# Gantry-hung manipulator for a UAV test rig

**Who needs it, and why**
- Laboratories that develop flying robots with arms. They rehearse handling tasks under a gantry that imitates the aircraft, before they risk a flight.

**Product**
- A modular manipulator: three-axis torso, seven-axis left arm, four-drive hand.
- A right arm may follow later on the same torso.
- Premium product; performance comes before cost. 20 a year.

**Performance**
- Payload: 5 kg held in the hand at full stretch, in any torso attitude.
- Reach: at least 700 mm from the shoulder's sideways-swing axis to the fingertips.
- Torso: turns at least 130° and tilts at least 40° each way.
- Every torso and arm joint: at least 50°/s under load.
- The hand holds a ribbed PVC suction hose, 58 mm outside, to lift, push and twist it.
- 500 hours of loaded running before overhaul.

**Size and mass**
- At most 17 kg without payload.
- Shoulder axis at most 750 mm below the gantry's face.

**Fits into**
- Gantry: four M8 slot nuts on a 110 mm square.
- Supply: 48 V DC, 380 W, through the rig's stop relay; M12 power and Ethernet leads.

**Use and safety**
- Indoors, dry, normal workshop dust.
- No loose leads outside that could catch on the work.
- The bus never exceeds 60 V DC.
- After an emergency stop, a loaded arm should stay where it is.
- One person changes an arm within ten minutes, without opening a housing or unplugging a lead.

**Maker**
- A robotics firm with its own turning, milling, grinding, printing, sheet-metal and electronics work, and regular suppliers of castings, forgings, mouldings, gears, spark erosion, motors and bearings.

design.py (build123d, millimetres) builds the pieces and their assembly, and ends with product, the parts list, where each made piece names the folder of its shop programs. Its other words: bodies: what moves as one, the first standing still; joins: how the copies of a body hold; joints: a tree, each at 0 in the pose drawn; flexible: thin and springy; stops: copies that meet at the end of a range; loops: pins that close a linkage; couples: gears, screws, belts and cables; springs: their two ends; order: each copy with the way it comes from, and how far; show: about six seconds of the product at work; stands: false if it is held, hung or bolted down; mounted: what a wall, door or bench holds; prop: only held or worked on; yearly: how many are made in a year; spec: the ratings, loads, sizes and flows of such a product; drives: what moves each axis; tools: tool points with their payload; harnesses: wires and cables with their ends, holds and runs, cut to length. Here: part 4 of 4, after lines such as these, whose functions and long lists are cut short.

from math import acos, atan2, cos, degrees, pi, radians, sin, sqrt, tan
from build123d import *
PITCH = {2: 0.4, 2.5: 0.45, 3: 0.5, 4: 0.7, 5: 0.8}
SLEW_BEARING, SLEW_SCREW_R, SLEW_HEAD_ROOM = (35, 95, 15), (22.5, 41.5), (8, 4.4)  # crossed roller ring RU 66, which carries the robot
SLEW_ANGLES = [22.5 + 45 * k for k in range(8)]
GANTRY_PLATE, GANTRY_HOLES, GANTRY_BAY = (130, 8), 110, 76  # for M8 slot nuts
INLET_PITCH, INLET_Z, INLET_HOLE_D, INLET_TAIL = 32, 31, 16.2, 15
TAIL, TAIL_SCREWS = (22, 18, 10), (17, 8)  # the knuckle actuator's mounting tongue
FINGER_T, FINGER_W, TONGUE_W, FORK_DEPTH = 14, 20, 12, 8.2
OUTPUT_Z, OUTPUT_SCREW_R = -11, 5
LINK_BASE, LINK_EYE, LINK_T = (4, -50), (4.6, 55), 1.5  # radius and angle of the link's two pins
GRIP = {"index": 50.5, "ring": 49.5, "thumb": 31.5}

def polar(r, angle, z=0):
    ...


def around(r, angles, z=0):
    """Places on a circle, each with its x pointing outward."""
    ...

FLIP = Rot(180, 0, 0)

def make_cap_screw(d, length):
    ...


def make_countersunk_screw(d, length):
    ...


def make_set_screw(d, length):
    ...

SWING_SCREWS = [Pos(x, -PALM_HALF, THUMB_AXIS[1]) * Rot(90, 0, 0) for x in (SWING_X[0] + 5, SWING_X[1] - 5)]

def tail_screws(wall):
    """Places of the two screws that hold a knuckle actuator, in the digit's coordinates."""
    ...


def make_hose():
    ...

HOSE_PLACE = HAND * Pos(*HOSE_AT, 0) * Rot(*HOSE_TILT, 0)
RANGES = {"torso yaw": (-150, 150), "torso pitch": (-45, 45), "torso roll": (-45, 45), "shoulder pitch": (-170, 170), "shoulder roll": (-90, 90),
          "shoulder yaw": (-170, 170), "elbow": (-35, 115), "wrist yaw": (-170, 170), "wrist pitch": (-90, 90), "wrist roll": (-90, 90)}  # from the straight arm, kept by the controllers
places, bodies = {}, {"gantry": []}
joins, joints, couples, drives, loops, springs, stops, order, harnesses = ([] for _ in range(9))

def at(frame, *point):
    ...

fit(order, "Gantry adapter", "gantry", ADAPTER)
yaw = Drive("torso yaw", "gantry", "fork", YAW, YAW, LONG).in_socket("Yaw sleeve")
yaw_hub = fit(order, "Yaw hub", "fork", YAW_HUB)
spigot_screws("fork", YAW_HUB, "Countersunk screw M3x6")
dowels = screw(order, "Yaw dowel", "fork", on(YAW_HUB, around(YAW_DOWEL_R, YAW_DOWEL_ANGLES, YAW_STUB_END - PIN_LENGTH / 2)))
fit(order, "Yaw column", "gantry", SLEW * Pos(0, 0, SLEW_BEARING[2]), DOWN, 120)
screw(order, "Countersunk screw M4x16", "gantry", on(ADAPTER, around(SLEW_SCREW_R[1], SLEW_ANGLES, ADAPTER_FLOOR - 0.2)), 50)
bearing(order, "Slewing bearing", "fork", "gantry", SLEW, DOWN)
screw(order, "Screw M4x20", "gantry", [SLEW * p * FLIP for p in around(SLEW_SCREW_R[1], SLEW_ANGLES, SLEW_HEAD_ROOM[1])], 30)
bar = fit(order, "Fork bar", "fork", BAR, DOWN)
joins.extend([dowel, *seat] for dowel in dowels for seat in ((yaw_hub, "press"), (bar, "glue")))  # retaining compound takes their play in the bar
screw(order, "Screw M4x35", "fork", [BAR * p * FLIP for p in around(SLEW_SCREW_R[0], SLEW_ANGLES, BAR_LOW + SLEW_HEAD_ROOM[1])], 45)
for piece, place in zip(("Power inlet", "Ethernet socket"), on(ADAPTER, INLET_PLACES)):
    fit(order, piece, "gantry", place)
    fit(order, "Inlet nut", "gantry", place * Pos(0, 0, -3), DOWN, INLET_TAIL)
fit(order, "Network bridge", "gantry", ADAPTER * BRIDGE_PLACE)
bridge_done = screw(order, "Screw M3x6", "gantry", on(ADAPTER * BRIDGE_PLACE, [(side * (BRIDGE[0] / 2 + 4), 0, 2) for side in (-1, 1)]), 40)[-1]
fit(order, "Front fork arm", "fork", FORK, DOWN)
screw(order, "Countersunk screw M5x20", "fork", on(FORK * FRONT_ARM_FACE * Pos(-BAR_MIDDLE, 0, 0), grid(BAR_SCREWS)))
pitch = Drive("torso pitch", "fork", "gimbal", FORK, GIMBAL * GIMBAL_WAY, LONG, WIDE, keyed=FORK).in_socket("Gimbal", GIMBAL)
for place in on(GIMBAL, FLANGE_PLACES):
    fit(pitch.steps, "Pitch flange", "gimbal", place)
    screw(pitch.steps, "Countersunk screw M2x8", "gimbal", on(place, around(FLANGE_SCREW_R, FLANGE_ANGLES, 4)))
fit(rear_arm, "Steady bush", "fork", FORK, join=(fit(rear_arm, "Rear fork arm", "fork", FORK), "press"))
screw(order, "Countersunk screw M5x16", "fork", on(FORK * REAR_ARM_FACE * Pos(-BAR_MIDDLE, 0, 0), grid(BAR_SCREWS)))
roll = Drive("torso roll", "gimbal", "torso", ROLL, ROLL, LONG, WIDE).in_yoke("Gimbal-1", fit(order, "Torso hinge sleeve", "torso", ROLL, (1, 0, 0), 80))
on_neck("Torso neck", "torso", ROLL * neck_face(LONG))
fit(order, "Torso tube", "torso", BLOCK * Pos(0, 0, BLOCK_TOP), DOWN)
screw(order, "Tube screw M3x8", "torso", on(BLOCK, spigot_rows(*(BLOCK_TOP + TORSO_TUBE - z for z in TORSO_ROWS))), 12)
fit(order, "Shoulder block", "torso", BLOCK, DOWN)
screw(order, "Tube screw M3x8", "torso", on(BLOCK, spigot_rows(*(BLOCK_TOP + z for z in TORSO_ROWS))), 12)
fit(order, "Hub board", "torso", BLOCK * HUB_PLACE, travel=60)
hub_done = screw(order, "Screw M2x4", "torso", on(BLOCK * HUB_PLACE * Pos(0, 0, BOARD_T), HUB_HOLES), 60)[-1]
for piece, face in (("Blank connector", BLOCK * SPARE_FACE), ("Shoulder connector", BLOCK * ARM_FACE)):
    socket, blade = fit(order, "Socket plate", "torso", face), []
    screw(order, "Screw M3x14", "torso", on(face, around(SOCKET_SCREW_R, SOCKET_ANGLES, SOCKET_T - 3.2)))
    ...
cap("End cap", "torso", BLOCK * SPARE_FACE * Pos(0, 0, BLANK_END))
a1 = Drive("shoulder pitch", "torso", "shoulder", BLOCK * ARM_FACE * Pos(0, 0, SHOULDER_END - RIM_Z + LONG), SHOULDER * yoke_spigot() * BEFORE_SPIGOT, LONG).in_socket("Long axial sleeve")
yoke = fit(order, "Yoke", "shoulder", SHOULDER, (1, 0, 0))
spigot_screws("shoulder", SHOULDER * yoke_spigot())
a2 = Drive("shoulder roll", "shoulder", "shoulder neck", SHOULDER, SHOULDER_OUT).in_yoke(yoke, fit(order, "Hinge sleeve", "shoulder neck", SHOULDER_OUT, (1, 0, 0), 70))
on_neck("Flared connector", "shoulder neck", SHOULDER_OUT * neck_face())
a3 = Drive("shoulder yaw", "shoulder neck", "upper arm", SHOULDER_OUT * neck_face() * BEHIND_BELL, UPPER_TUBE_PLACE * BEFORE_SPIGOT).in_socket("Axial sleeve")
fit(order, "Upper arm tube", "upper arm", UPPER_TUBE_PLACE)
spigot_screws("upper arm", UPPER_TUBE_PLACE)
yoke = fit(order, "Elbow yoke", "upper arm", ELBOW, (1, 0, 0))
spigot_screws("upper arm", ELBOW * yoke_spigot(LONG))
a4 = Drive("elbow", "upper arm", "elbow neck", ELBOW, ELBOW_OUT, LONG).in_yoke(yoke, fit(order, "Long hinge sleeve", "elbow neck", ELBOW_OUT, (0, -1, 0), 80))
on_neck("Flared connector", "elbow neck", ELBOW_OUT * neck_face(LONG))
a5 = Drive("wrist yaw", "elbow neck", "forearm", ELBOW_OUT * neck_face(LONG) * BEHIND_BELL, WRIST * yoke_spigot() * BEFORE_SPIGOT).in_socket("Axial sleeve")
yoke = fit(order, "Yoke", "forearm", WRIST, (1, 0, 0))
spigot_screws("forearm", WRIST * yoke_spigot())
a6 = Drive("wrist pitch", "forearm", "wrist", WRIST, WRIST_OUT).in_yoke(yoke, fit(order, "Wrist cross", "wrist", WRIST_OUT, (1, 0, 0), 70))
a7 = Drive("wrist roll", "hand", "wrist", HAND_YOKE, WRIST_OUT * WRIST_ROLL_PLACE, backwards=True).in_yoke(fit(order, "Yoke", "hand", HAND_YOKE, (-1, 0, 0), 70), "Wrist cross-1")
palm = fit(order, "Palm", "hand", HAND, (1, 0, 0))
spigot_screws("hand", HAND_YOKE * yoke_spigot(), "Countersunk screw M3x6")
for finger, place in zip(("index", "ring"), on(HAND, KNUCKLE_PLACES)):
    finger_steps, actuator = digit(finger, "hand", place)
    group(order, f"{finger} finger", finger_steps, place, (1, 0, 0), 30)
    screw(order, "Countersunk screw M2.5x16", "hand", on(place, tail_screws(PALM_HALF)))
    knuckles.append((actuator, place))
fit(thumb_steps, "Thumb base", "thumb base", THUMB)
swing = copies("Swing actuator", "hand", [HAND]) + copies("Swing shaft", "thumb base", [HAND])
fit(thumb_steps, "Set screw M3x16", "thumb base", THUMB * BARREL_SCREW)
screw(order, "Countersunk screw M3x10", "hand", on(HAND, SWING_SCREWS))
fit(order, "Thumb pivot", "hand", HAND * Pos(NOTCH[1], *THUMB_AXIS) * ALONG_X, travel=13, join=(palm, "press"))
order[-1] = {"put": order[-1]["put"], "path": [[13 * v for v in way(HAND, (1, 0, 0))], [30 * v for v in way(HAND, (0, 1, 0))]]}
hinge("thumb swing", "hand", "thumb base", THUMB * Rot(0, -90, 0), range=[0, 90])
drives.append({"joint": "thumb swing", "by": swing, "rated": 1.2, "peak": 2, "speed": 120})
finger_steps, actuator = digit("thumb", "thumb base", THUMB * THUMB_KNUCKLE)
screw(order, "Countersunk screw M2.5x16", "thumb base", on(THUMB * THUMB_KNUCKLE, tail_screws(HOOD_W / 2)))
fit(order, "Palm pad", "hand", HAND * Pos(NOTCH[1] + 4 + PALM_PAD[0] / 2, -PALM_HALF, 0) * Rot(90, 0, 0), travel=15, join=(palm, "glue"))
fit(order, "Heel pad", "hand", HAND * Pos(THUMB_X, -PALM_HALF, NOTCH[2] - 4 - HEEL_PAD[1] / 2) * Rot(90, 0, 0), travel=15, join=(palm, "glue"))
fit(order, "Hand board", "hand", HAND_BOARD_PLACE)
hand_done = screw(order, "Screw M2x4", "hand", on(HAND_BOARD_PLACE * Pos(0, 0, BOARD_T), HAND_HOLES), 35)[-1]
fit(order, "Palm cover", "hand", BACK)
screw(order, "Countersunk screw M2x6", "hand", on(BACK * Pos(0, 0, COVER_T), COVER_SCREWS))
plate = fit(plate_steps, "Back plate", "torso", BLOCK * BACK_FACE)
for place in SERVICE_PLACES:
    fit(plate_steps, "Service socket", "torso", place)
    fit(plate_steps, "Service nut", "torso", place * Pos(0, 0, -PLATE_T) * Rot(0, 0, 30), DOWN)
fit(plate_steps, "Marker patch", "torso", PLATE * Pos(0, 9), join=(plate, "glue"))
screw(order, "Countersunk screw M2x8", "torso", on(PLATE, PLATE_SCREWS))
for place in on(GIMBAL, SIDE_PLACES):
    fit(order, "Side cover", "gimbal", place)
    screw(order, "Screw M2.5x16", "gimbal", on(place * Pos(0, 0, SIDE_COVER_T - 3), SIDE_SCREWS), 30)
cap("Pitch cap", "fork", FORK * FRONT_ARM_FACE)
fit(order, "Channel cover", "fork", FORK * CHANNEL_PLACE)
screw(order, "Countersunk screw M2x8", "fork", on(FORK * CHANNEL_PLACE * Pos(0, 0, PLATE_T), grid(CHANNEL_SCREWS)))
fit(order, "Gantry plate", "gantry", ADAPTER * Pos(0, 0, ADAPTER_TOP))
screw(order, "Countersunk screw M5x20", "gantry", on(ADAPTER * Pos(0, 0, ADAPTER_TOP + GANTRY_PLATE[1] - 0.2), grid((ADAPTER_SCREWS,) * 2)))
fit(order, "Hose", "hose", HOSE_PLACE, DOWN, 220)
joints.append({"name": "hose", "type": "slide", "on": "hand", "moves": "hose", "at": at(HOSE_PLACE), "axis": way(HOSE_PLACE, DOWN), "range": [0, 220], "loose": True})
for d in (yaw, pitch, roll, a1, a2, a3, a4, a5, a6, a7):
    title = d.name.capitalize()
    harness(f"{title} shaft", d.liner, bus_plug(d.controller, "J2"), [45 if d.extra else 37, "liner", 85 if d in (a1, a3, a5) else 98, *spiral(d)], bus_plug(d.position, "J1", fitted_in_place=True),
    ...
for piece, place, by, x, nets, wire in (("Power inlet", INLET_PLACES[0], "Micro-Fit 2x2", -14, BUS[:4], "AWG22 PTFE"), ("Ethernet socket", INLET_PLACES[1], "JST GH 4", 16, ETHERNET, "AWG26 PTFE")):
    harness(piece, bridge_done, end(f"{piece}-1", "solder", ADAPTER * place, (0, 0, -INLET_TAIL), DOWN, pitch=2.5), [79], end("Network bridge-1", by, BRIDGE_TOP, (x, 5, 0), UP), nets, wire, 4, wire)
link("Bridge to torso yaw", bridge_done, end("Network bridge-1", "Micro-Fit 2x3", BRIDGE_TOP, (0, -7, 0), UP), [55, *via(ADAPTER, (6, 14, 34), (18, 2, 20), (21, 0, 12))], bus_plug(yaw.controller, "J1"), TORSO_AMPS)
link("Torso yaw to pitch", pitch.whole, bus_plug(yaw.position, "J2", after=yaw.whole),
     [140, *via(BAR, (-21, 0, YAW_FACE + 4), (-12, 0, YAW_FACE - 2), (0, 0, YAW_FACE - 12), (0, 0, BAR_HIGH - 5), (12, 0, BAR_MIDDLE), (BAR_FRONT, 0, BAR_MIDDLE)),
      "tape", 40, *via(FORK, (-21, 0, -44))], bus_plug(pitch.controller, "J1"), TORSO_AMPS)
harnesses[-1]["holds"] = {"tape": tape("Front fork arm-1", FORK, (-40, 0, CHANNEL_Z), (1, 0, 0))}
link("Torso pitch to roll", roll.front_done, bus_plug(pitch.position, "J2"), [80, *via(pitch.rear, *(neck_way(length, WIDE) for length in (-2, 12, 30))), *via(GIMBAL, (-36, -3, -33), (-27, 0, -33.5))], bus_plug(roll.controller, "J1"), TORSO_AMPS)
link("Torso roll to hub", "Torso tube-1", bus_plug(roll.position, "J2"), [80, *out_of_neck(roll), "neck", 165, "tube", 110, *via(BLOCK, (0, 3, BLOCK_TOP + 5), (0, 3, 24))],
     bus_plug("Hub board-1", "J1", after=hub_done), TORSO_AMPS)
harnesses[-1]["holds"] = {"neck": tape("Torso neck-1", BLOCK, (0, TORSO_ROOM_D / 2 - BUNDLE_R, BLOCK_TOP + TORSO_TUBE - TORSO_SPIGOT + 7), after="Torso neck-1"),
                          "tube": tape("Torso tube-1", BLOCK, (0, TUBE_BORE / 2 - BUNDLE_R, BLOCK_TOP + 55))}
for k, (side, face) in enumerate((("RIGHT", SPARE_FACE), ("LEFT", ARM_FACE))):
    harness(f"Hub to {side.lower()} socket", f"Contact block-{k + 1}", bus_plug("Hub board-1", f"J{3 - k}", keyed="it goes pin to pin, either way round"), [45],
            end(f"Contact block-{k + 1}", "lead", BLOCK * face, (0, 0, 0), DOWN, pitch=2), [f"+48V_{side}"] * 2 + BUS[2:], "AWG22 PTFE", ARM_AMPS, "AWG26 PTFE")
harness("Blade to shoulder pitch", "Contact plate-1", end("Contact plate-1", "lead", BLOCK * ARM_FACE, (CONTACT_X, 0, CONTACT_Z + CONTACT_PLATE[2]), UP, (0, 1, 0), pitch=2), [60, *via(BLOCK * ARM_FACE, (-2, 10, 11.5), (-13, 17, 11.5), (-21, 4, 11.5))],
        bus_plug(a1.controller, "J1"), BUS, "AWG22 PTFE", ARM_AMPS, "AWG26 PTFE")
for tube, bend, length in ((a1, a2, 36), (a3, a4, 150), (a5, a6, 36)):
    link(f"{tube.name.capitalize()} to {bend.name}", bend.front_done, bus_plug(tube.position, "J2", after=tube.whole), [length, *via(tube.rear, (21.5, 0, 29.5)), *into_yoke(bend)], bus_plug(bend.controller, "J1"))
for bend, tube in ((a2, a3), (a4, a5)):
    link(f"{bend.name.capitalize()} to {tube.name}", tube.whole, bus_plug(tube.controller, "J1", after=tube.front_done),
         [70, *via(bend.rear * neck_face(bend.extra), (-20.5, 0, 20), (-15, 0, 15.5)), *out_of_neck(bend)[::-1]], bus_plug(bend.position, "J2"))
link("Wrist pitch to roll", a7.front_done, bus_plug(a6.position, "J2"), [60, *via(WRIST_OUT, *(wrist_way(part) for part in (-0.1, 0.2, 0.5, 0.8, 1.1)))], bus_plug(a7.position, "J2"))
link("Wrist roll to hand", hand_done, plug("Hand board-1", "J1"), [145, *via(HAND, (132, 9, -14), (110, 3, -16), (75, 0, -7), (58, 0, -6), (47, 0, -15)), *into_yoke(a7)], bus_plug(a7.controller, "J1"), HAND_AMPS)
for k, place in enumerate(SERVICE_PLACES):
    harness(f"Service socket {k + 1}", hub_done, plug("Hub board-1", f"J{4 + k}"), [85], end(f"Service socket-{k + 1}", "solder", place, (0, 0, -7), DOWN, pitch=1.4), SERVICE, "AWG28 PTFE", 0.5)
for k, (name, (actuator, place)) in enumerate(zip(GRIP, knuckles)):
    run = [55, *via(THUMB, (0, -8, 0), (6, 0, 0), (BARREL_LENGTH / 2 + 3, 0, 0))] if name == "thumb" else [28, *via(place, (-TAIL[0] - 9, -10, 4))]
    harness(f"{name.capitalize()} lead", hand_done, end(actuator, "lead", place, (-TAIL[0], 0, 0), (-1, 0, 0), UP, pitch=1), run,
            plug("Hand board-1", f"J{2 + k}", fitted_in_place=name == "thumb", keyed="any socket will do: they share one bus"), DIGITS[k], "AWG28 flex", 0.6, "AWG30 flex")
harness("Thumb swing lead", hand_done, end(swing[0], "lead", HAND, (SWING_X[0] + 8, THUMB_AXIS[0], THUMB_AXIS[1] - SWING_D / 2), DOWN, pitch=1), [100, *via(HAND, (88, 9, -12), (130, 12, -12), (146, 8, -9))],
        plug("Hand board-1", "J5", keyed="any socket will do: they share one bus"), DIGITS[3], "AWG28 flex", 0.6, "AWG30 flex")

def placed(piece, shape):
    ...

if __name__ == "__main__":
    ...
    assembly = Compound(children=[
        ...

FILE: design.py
        *placed("Screw M2.5x16", make_cap_screw(2.5, 16)),  # Screw M2.5x16
        *placed("Screw M3x6", make_cap_screw(3, 6)),  # Screw M3x6
        *placed("Screw M3x14", make_cap_screw(3, 14)),  # Screw M3x14
        *placed("Screw M3x18", make_cap_screw(3, 18)),  # Screw M3x18
        *placed("Screw M3x20", make_cap_screw(3, 20)),  # Screw M3x20
        *placed("Screw M4x20", make_cap_screw(4, 20)),  # Screw M4x20
        *placed("Screw M4x35", make_cap_screw(4, 35)),  # Screw M4x35

        *placed("Countersunk screw M2x6", make_countersunk_screw(2, 6)),  # Countersunk screw M2x6
        *placed("Countersunk screw M2x8", make_countersunk_screw(2, 8)),  # Countersunk screw M2x8
        *placed("Countersunk screw M2x10", make_countersunk_screw(2, 10)),  # Countersunk screw M2x10
        *placed("Countersunk screw M2x16", make_countersunk_screw(2, 16)),  # Countersunk screw M2x16
        *placed("Countersunk screw M2.5x16", make_countersunk_screw(2.5, 16)),  # Countersunk screw M2.5x16
        *placed("Countersunk screw M3x6", make_countersunk_screw(3, 6)),  # Countersunk screw M3x6
        *placed("Countersunk screw M3x10", make_countersunk_screw(3, 10)),  # Countersunk screw M3x10
        *placed("Countersunk screw M3x12", make_countersunk_screw(3, 12)),  # Countersunk screw M3x12
        *placed("Countersunk screw M4x16", make_countersunk_screw(4, 16)),  # Countersunk screw M4x16
        *placed("Countersunk screw M5x16", make_countersunk_screw(5, 16)),  # Countersunk screw M5x16
        *placed("Countersunk screw M5x20", make_countersunk_screw(5, 20)),  # Countersunk screw M5x20
        *placed("Tube screw M3x6", make_countersunk_screw(3, 6)),  # Tube screw M3x6
        *placed("Tube screw M3x8", make_countersunk_screw(3, 8)),  # Tube screw M3x8
        *placed("Set screw M3x16", make_set_screw(3, 16)),  # Set screw M3x16
        *placed("Hose", make_hose()),  # Hose
    ])

AL7, AL6, SHEET = "aluminium 7075-T6", "aluminium 6061-T6", "aluminium 5052-H32"
TOUGH, HARD = "alloy steel 42CrMo4", "bearing steel 100Cr6"
BRIGHT, STEEL, GREEN, TAN, DARK, BLACK = "aluminium", "steel", "#7a7850 paint", "#cdb98e paint", "#4a423e paint", "#2a2826 paint"
STAINLESS, ZINC = "stainless steel", "zinc steel"
MOTOR = "frameless torque motor 50 x 8, bore 26, 0.25 N m, 48 V"
LONG_MOTOR = "frameless torque motor 50 x 14, bore 26, 0.42 N m, 48 V"
KNUCKLE = "brushless knuckle servo actuator 22 mm, cycloidal gear, 12 V, 2 N m, CAN"
SWING = "brushless servo actuator 20 mm, three-stage planetary gear, 12 V, 2 N m, CAN"


def made(folder, material, finish):
    return {"folder": folder, "material": material, "finish": finish}


def bought(name, material, finish, grams, threads=None):
    return {"bought": name, "material": material, "finish": finish, "grams": grams, **({"threads": threads} if threads else {})}


def male(d, pitch, length):
    return {"male": True, "d": d, "pitch": pitch, "from": [0, 0, 0], "to": [0, 0, -length]}


def tappings(d, where, depth):
    return [{"male": False, "d": d, "pitch": PITCH[d], "from": at(p), "to": at(p, 0, 0, -depth)} for p in where]


product = {
    "name": "UAV test-rig manipulator: torso, seven-axis arm and hand",
    "yearly": 20,
    "pieces": {
        "Gantry plate": made("gantry_plate", AL6, BRIGHT),
        "Gantry adapter": made("gantry_adapter", AL6, BLACK),
        "Yaw sleeve": made("long_axial_sleeve", AL7, BRIGHT),
        "Yaw hub": made("yaw_hub", AL7, BRIGHT),
        "Yaw column": made("yaw_column", AL6, BRIGHT),
        "Fork bar": made("fork_bar", AL6, BLACK),
        "Front fork arm": made("front_fork_arm", AL7, BRIGHT),
        "Rear fork arm": made("rear_fork_arm", AL7, BRIGHT),
        "Channel cover": made("channel_cover", SHEET, BRIGHT),
        "Pitch cap": made("pitch_cap", AL6, BLACK),
        "Gimbal": made("gimbal", AL7, BRIGHT),
        "Pitch flange": made("pitch_flange", AL6, BRIGHT),
        "Side cover": made("side_cover", AL6, BLACK),
        "Torso neck": made("torso_neck", AL7, BRIGHT),
        "Torso tube": made("torso_tube", AL6, GREEN),
        "Shoulder block": made("shoulder_block", AL6, BRIGHT),
        "Back plate": made("back_plate", SHEET, BRIGHT),
        "Socket plate": made("socket_plate", AL7, BRIGHT),
        "Blank connector": made("blank_connector", AL7, BRIGHT),
        "Shoulder connector": made("shoulder_connector", AL7, BRIGHT),
        "Long axial sleeve": made("long_axial_sleeve", AL7, GREEN),
        "Axial sleeve": made("axial_sleeve", AL7, GREEN),
        "Upper arm tube": made("upper_arm_tube", AL6, GREEN),
        "Yoke": made("yoke", AL7, BRIGHT),
        "Elbow yoke": made("elbow_yoke", AL7, BRIGHT),
        "Hinge sleeve": made("hinge_sleeve", AL7, BRIGHT),
        "Long hinge sleeve": made("long_hinge_sleeve", AL7, BRIGHT),
        "Torso hinge sleeve": made("torso_hinge_sleeve", AL7, BRIGHT),
        "Wrist cross": made("wrist_cross", AL7, BRIGHT),
        "Flared connector": made("flared_connector", "stainless steel 303", STAINLESS),
        "End cap": made("end_cap", AL6, DARK),
        "Bright end cap": made("end_cap", AL6, BRIGHT),
        "Elbow cap": made("elbow_cap", AL6, BRIGHT),
        "Elbow plug": made("elbow_plug", AL6, DARK),
        "Front housing": made("front_housing", AL7, BRIGHT),
        "Long front housing": made("long_front_housing", AL7, BRIGHT),
        "Torso front housing": made("torso_front_housing", AL7, BRIGHT),
        "Gear shield": made("gear_shield", "PET", "white plastic"),
        "Rotor hub": made("rotor_hub", AL7, BRIGHT),
        "Long rotor hub": made("long_rotor_hub", AL7, BRIGHT),
        "Rotor collar": made("rotor_collar", TOUGH, STEEL),
        "Sun gear": made("sun_gear", TOUGH, STEEL),
        "Planet gear": made("planet_gear", "phosphor bronze", "bronze"),
        "Planet pin": made("planet_pin", HARD, STEEL),
        "Ring gear": made("ring_gear", "stainless steel 303", STAINLESS),
        "Planet carrier": made("planet_carrier", TOUGH, STEEL),
        "Cam": made("cam", HARD, STEEL),
        "Needle race": made("needle_race", HARD, STEEL),
        "Cycloid disc": made("cycloid_disc", HARD, STEEL),
        "Torso cycloid disc": made("torso_cycloid_disc", HARD, STEEL),
        "Cycloid ring": made("cycloid_ring", HARD, STEEL),
        "Torso cycloid ring": made("torso_cycloid_ring", HARD, STEEL),
        "Pin support": made("pin_support", TOUGH, STEEL),
        "Torso pin support": made("torso_pin_support", TOUGH, STEEL),
        "Tie spacer": made("tie_spacer", TOUGH, STEEL),
        "Wire shaft": made("wire_shaft", TOUGH, STEEL),
        "Board seat": made("board_seat", AL7, BRIGHT),
        "Rear hub": made("rear_hub", AL7, BRIGHT),
        "Torso rear hub": made("torso_rear_hub", AL7, BRIGHT),
        "Steady bush": made("steady_bush", "acetal (POM)", "white plastic"),
        "Torso steady bush": made("torso_steady_bush", "acetal (POM)", "white plastic"),
        "Controller board": made("controller_board", "FR4", "green"),
        "Position board": made("position_board", "FR4", "green"),
        "Hub board": made("hub_board", "FR4", "green"),
        "Hand board": made("hand_board", "FR4", "green"),
        "Palm": made("palm", AL6, DARK),
        "Palm cover": made("palm_cover", AL6, DARK),
        "Palm pad": made("palm_pad", "rubber NBR", "#55523a rubber"),
        "Heel pad": made("heel_pad", "rubber NBR", "#55523a rubber"),
        "Thumb base": made("thumb_base", AL6, TAN),
        "Thumb pivot": made("thumb_pivot", "phosphor bronze", "bronze"),
        "Proximal phalanx": made("proximal_phalanx", AL7, DARK),
        "Middle phalanx": made("middle_phalanx", AL7, DARK),
        "Fingertip": made("fingertip", AL7, TAN),
        "Finger link": made("finger_link", "stainless steel 304", STAINLESS),
        "Tip spring": made("tip_spring", "spring steel", STEEL),
        "Finger pad": made("finger_pad", "rubber NBR", "#55523a rubber"),
        "Middle pad": made("middle_pad", "rubber NBR", "#55523a rubber"),
        "Tip pad": made("tip_pad", "rubber NBR", "#55523a rubber"),
        "Stator": bought(MOTOR, "laminated silicon steel", STEEL, 39.6),
        "Motor winding": bought(MOTOR, "copper, potted", "copper", 21.5),
        "Rotor magnets": bought(MOTOR, "steel ring with neodymium magnets", "nickel", 32.5),
        "Long stator": bought(LONG_MOTOR, "laminated silicon steel", STEEL, 69.3),
        "Long motor winding": bought(LONG_MOTOR, "copper, potted", "copper", 21.5),
        "Long rotor magnets": bought(LONG_MOTOR, "steel ring with neodymium magnets", "nickel", 48.8),
        "Hall board": bought("Hall commutation board for the 50 mm stator, 3.3 V, five solder pins", "FR4 with tinned copper pins", "green", 0.5),
        "Torque flex": {**bought("strain gauge full bridge 1 kohm on a flex band, with amplifier, 3.3 V", "polyimide", "#c87820 plastic", 0.2), "flexible": True},
        "Shaft liner": bought("adhesive-lined heat-shrink sleeve 6/2", "polyolefin", "black plastic", 0.5),
        "Position magnet": bought("ring magnet 12 x 8 x 3, magnetised across, neodymium", "neodymium magnet", "nickel", 1.4),
        "Output bearing inner ring": bought("slim crossed roller bearing 45 x 56 x 5", "bearing steel", STEEL, 11),
        "Output bearing outer ring": bought("slim crossed roller bearing 45 x 56 x 5", "bearing steel", STEEL, 18),
        "Torso output bearing inner ring": bought("slim crossed roller bearing 50 x 61 x 5", "bearing steel", STEEL, 12),
        "Torso output bearing outer ring": bought("slim crossed roller bearing 50 x 61 x 5", "bearing steel", STEEL, 20),
        "Slewing bearing inner ring": bought("crossed roller bearing RU 66, 35 x 95 x 15, with mounting holes", "bearing steel", STEEL, 140, tappings(4, [p * FLIP for p in around(SLEW_SCREW_R[0], SLEW_ANGLES)], SLEW_BEARING[2])),
        "Slewing bearing outer ring": bought("crossed roller bearing RU 66, 35 x 95 x 15, with mounting holes", "bearing steel", STEEL, 480),
        "Rotor bearing inner ring": bought("BEARING 686", "bearing steel", STEEL, 1),
        "Rotor bearing outer ring": bought("BEARING 686", "bearing steel", STEEL, 1.7),
        "Journal needles": bought("needle bearing rollers 1.5 x 5.8, DIN 5402, set of 28", "bearing steel", STEEL, 2.2),
        "Disc rollers": bought("cylindrical bearing rollers 5 x 5, DIN 5402, set of 14", "bearing steel", STEEL, 10.8),
        "Shim ring": bought("shim ring 19 x 26 x 0.2, steel, DIN 988", "steel strip, cold rolled", STEEL, 0.4),
        "Key pin": bought("hardened dowel pin 3 m6 x 6, steel, DIN 6325", "hardened steel", STEEL, 0.3),
        "Support pin": bought("hardened dowel pin 5 m6 x 22, steel, ISO 8734", "hardened steel", STEEL, 3.4),
        "Yaw dowel": bought("hardened dowel pin 5 m6 x 22, steel, ISO 8734", "hardened steel", STEEL, 3.4),
        "Finger pin": bought("hardened dowel pin 3 m6 x 20, steel, ISO 8734", "hardened steel", STEEL, 1.1),
        "Sleeve seal": {"bought": "ORING 52.5x1.5"},
        "Cap seal": {"bought": "ORING 59x1.5"},
        "Knuckle actuator": bought(KNUCKLE, "steel", "stainless steel", 42, tappings(2.5, tail_screws(TAIL[2] / 2), TAIL[2]) + tappings(2, [Pos(polar(*LINK_BASE, FINGER_W / 2))], 4.5)),
        "Knuckle output": bought(KNUCKLE, "steel", "blackened steel", 10, tappings(2, [p * FLIP for p in around(OUTPUT_SCREW_R, (0, 120, 240), OUTPUT_Z)], 4.5)),
        "Swing actuator": bought(SWING, "steel", "blackened steel", 48, tappings(3, [p * Pos(0, 0, -3) for p in SWING_SCREWS], 9)),
        "Swing shaft": bought(SWING, "steel", STEEL, 3),
        "Link screw": bought("precision shoulder screw 3 x 2, M2", "hardened steel", STEEL, 0.4, [male(2, 0.4, 3.5)]),
        "Network bridge": bought("Ethernet to CAN bridge module, 9 to 60 V, 1 W, 10 A feed-through, 120 ohm terminator", "ABS", "grey plastic", 22),
        "Contact block": bought("sliding spring contact connector with leads, 6 pins, stroke 0.5, 60 V, 5 A a pin", "PBT with gold-plated contacts", "black plastic", 1.6),
        "Contact plate": bought("target connector for spring contacts with leads, 6 pins, 60 V, 5 A a pin", "PBT with gold-plated contacts", "black plastic", 1.5),
        "Power inlet": bought("circular connector M12 T, 4 pins, panel, 63 V, 12 A", "brass", "nickel", 18, [male(16, 1.5, INLET_TAIL)]),
        "Ethernet socket": bought("circular connector M12 D, 4 pins, panel, 250 V, 4 A", "brass", "nickel", 18, [male(16, 1.5, INLET_TAIL)]),
        "Inlet nut": bought("panel nut M16x1.5", "brass", "nickel", 3, [{**male(16, 1.5, 3), "male": False}]),
        "Service socket": bought("push-pull panel socket, size 0, 4 pins, 60 V, 2 A", "brass", "chrome", 6, [male(9, 0.5, 7)]),
        "Service nut": bought("panel nut M9x0.5", "brass", "nickel", 0.7, [{**male(9, 0.5, 2), "male": False}]),
        "Marker patch": bought("self-adhesive hook-and-loop patch 36 x 34", "fabric", "#4a423c fabric", 0.6),
        "Screw M2x4": {"bought": "ISO4762 M2x4"},
        "Screw M2.5x16": {"bought": "ISO4762 M2.5x16"},
        "Screw M3x6": {"bought": "ISO4762 M3x6"},
        "Screw M3x14": {"bought": "ISO4762 M3x14"},
        "Screw M3x18": {"bought": "ISO4762 M3x18"},
        "Screw M3x20": {"bought": "ISO4762 M3x20"},
        "Screw M4x20": {"bought": "ISO4762 M4x20"},
        "Screw M4x35": {"bought": "ISO4762 M4x35"},
        "Countersunk screw M2x6": {"bought": "ISO10642 M2x6", "finish": DARK},
        "Countersunk screw M2x8": {"bought": "ISO10642 M2x8", "finish": STAINLESS},
        "Countersunk screw M2x10": {"bought": "ISO10642 M2x10", "finish": STAINLESS},
        "Countersunk screw M2x16": {"bought": "ISO10642 M2x16", "finish": DARK},
        "Countersunk screw M2.5x16": {"bought": "ISO10642 M2.5x16", "finish": DARK},
        "Countersunk screw M3x6": {"bought": "ISO10642 M3x6 10.9", "finish": ZINC},
        "Countersunk screw M3x10": {"bought": "ISO10642 M3x10 10.9", "finish": ZINC},
        "Countersunk screw M3x12": {"bought": "ISO10642 M3x12 10.9", "finish": ZINC},
        "Countersunk screw M4x16": {"bought": "ISO10642 M4x16 10.9", "finish": ZINC},
        "Countersunk screw M5x16": {"bought": "ISO10642 M5x16", "finish": STAINLESS},
        "Countersunk screw M5x20": {"bought": "ISO10642 M5x20", "finish": STAINLESS},
        "Tube screw M3x6": {"bought": "ISO10642 M3x6 10.9", "finish": GREEN},
        "Tube screw M3x8": {"bought": "ISO10642 M3x8 10.9", "finish": GREEN},
        "Set screw M3x16": {"bought": "ISO4026 M3x16"},
        "Hose": {**bought("ribbed PVC suction hose, 2 inch", "soft PVC", "#e6d2d2 plastic", 310), "prop": True},
    },
    "bodies": bodies, "joins": joins, "joints": joints, "couples": couples, "loops": loops, "springs": springs, "stops": stops,
    "drives": drives, "order": order, "harnesses": harnesses,
    "tools": [{"on": palm, "at": at(HOSE_PLACE), "payload_kg": 5}],
    "show": [
        {"move": dict(zip(RANGES, (32, -5, 5, -6, -11, 0, 18, -38, -15, -2))), "seconds": 1.2},
        {"move": dict(zip(RANGES, (35, -5, 2, -11, 5, 4, -15, -33, 3, -19))), "seconds": 0.8},
        {"move": dict(zip(RANGES, (40, -8, 7, -24, 12, 5, -40, -51, 6, -80))), "seconds": 1},
        {"move": dict(zip(RANGES, (19, -3, 6, -2, -6, -10, 9, -34, -2, -13))), "seconds": 1.1},
        {"move": {name: 0 for name in RANGES}, "seconds": 0.9},
        {"move": {"index": -GRIP["index"], "ring": -GRIP["ring"], "thumb": -25, "thumb swing": 15}, "seconds": 0.7},
        {"move": {"index": 0, "ring": 0, "thumb": 0, "thumb swing": 0}, "seconds": 0.7},
    ],
    "stands": False, "mounted": ["Gantry plate-1"],
    "spec": {"grams": 7300 + 5500 + 310,
             "volts": 48, "watts": 380, "mates": [["Gantry plate-1", f"holes {GANTRY_HOLES}"]], "loads": [{"on": palm, "newtons": 50, "way": [0, 0, -1]}]},
}
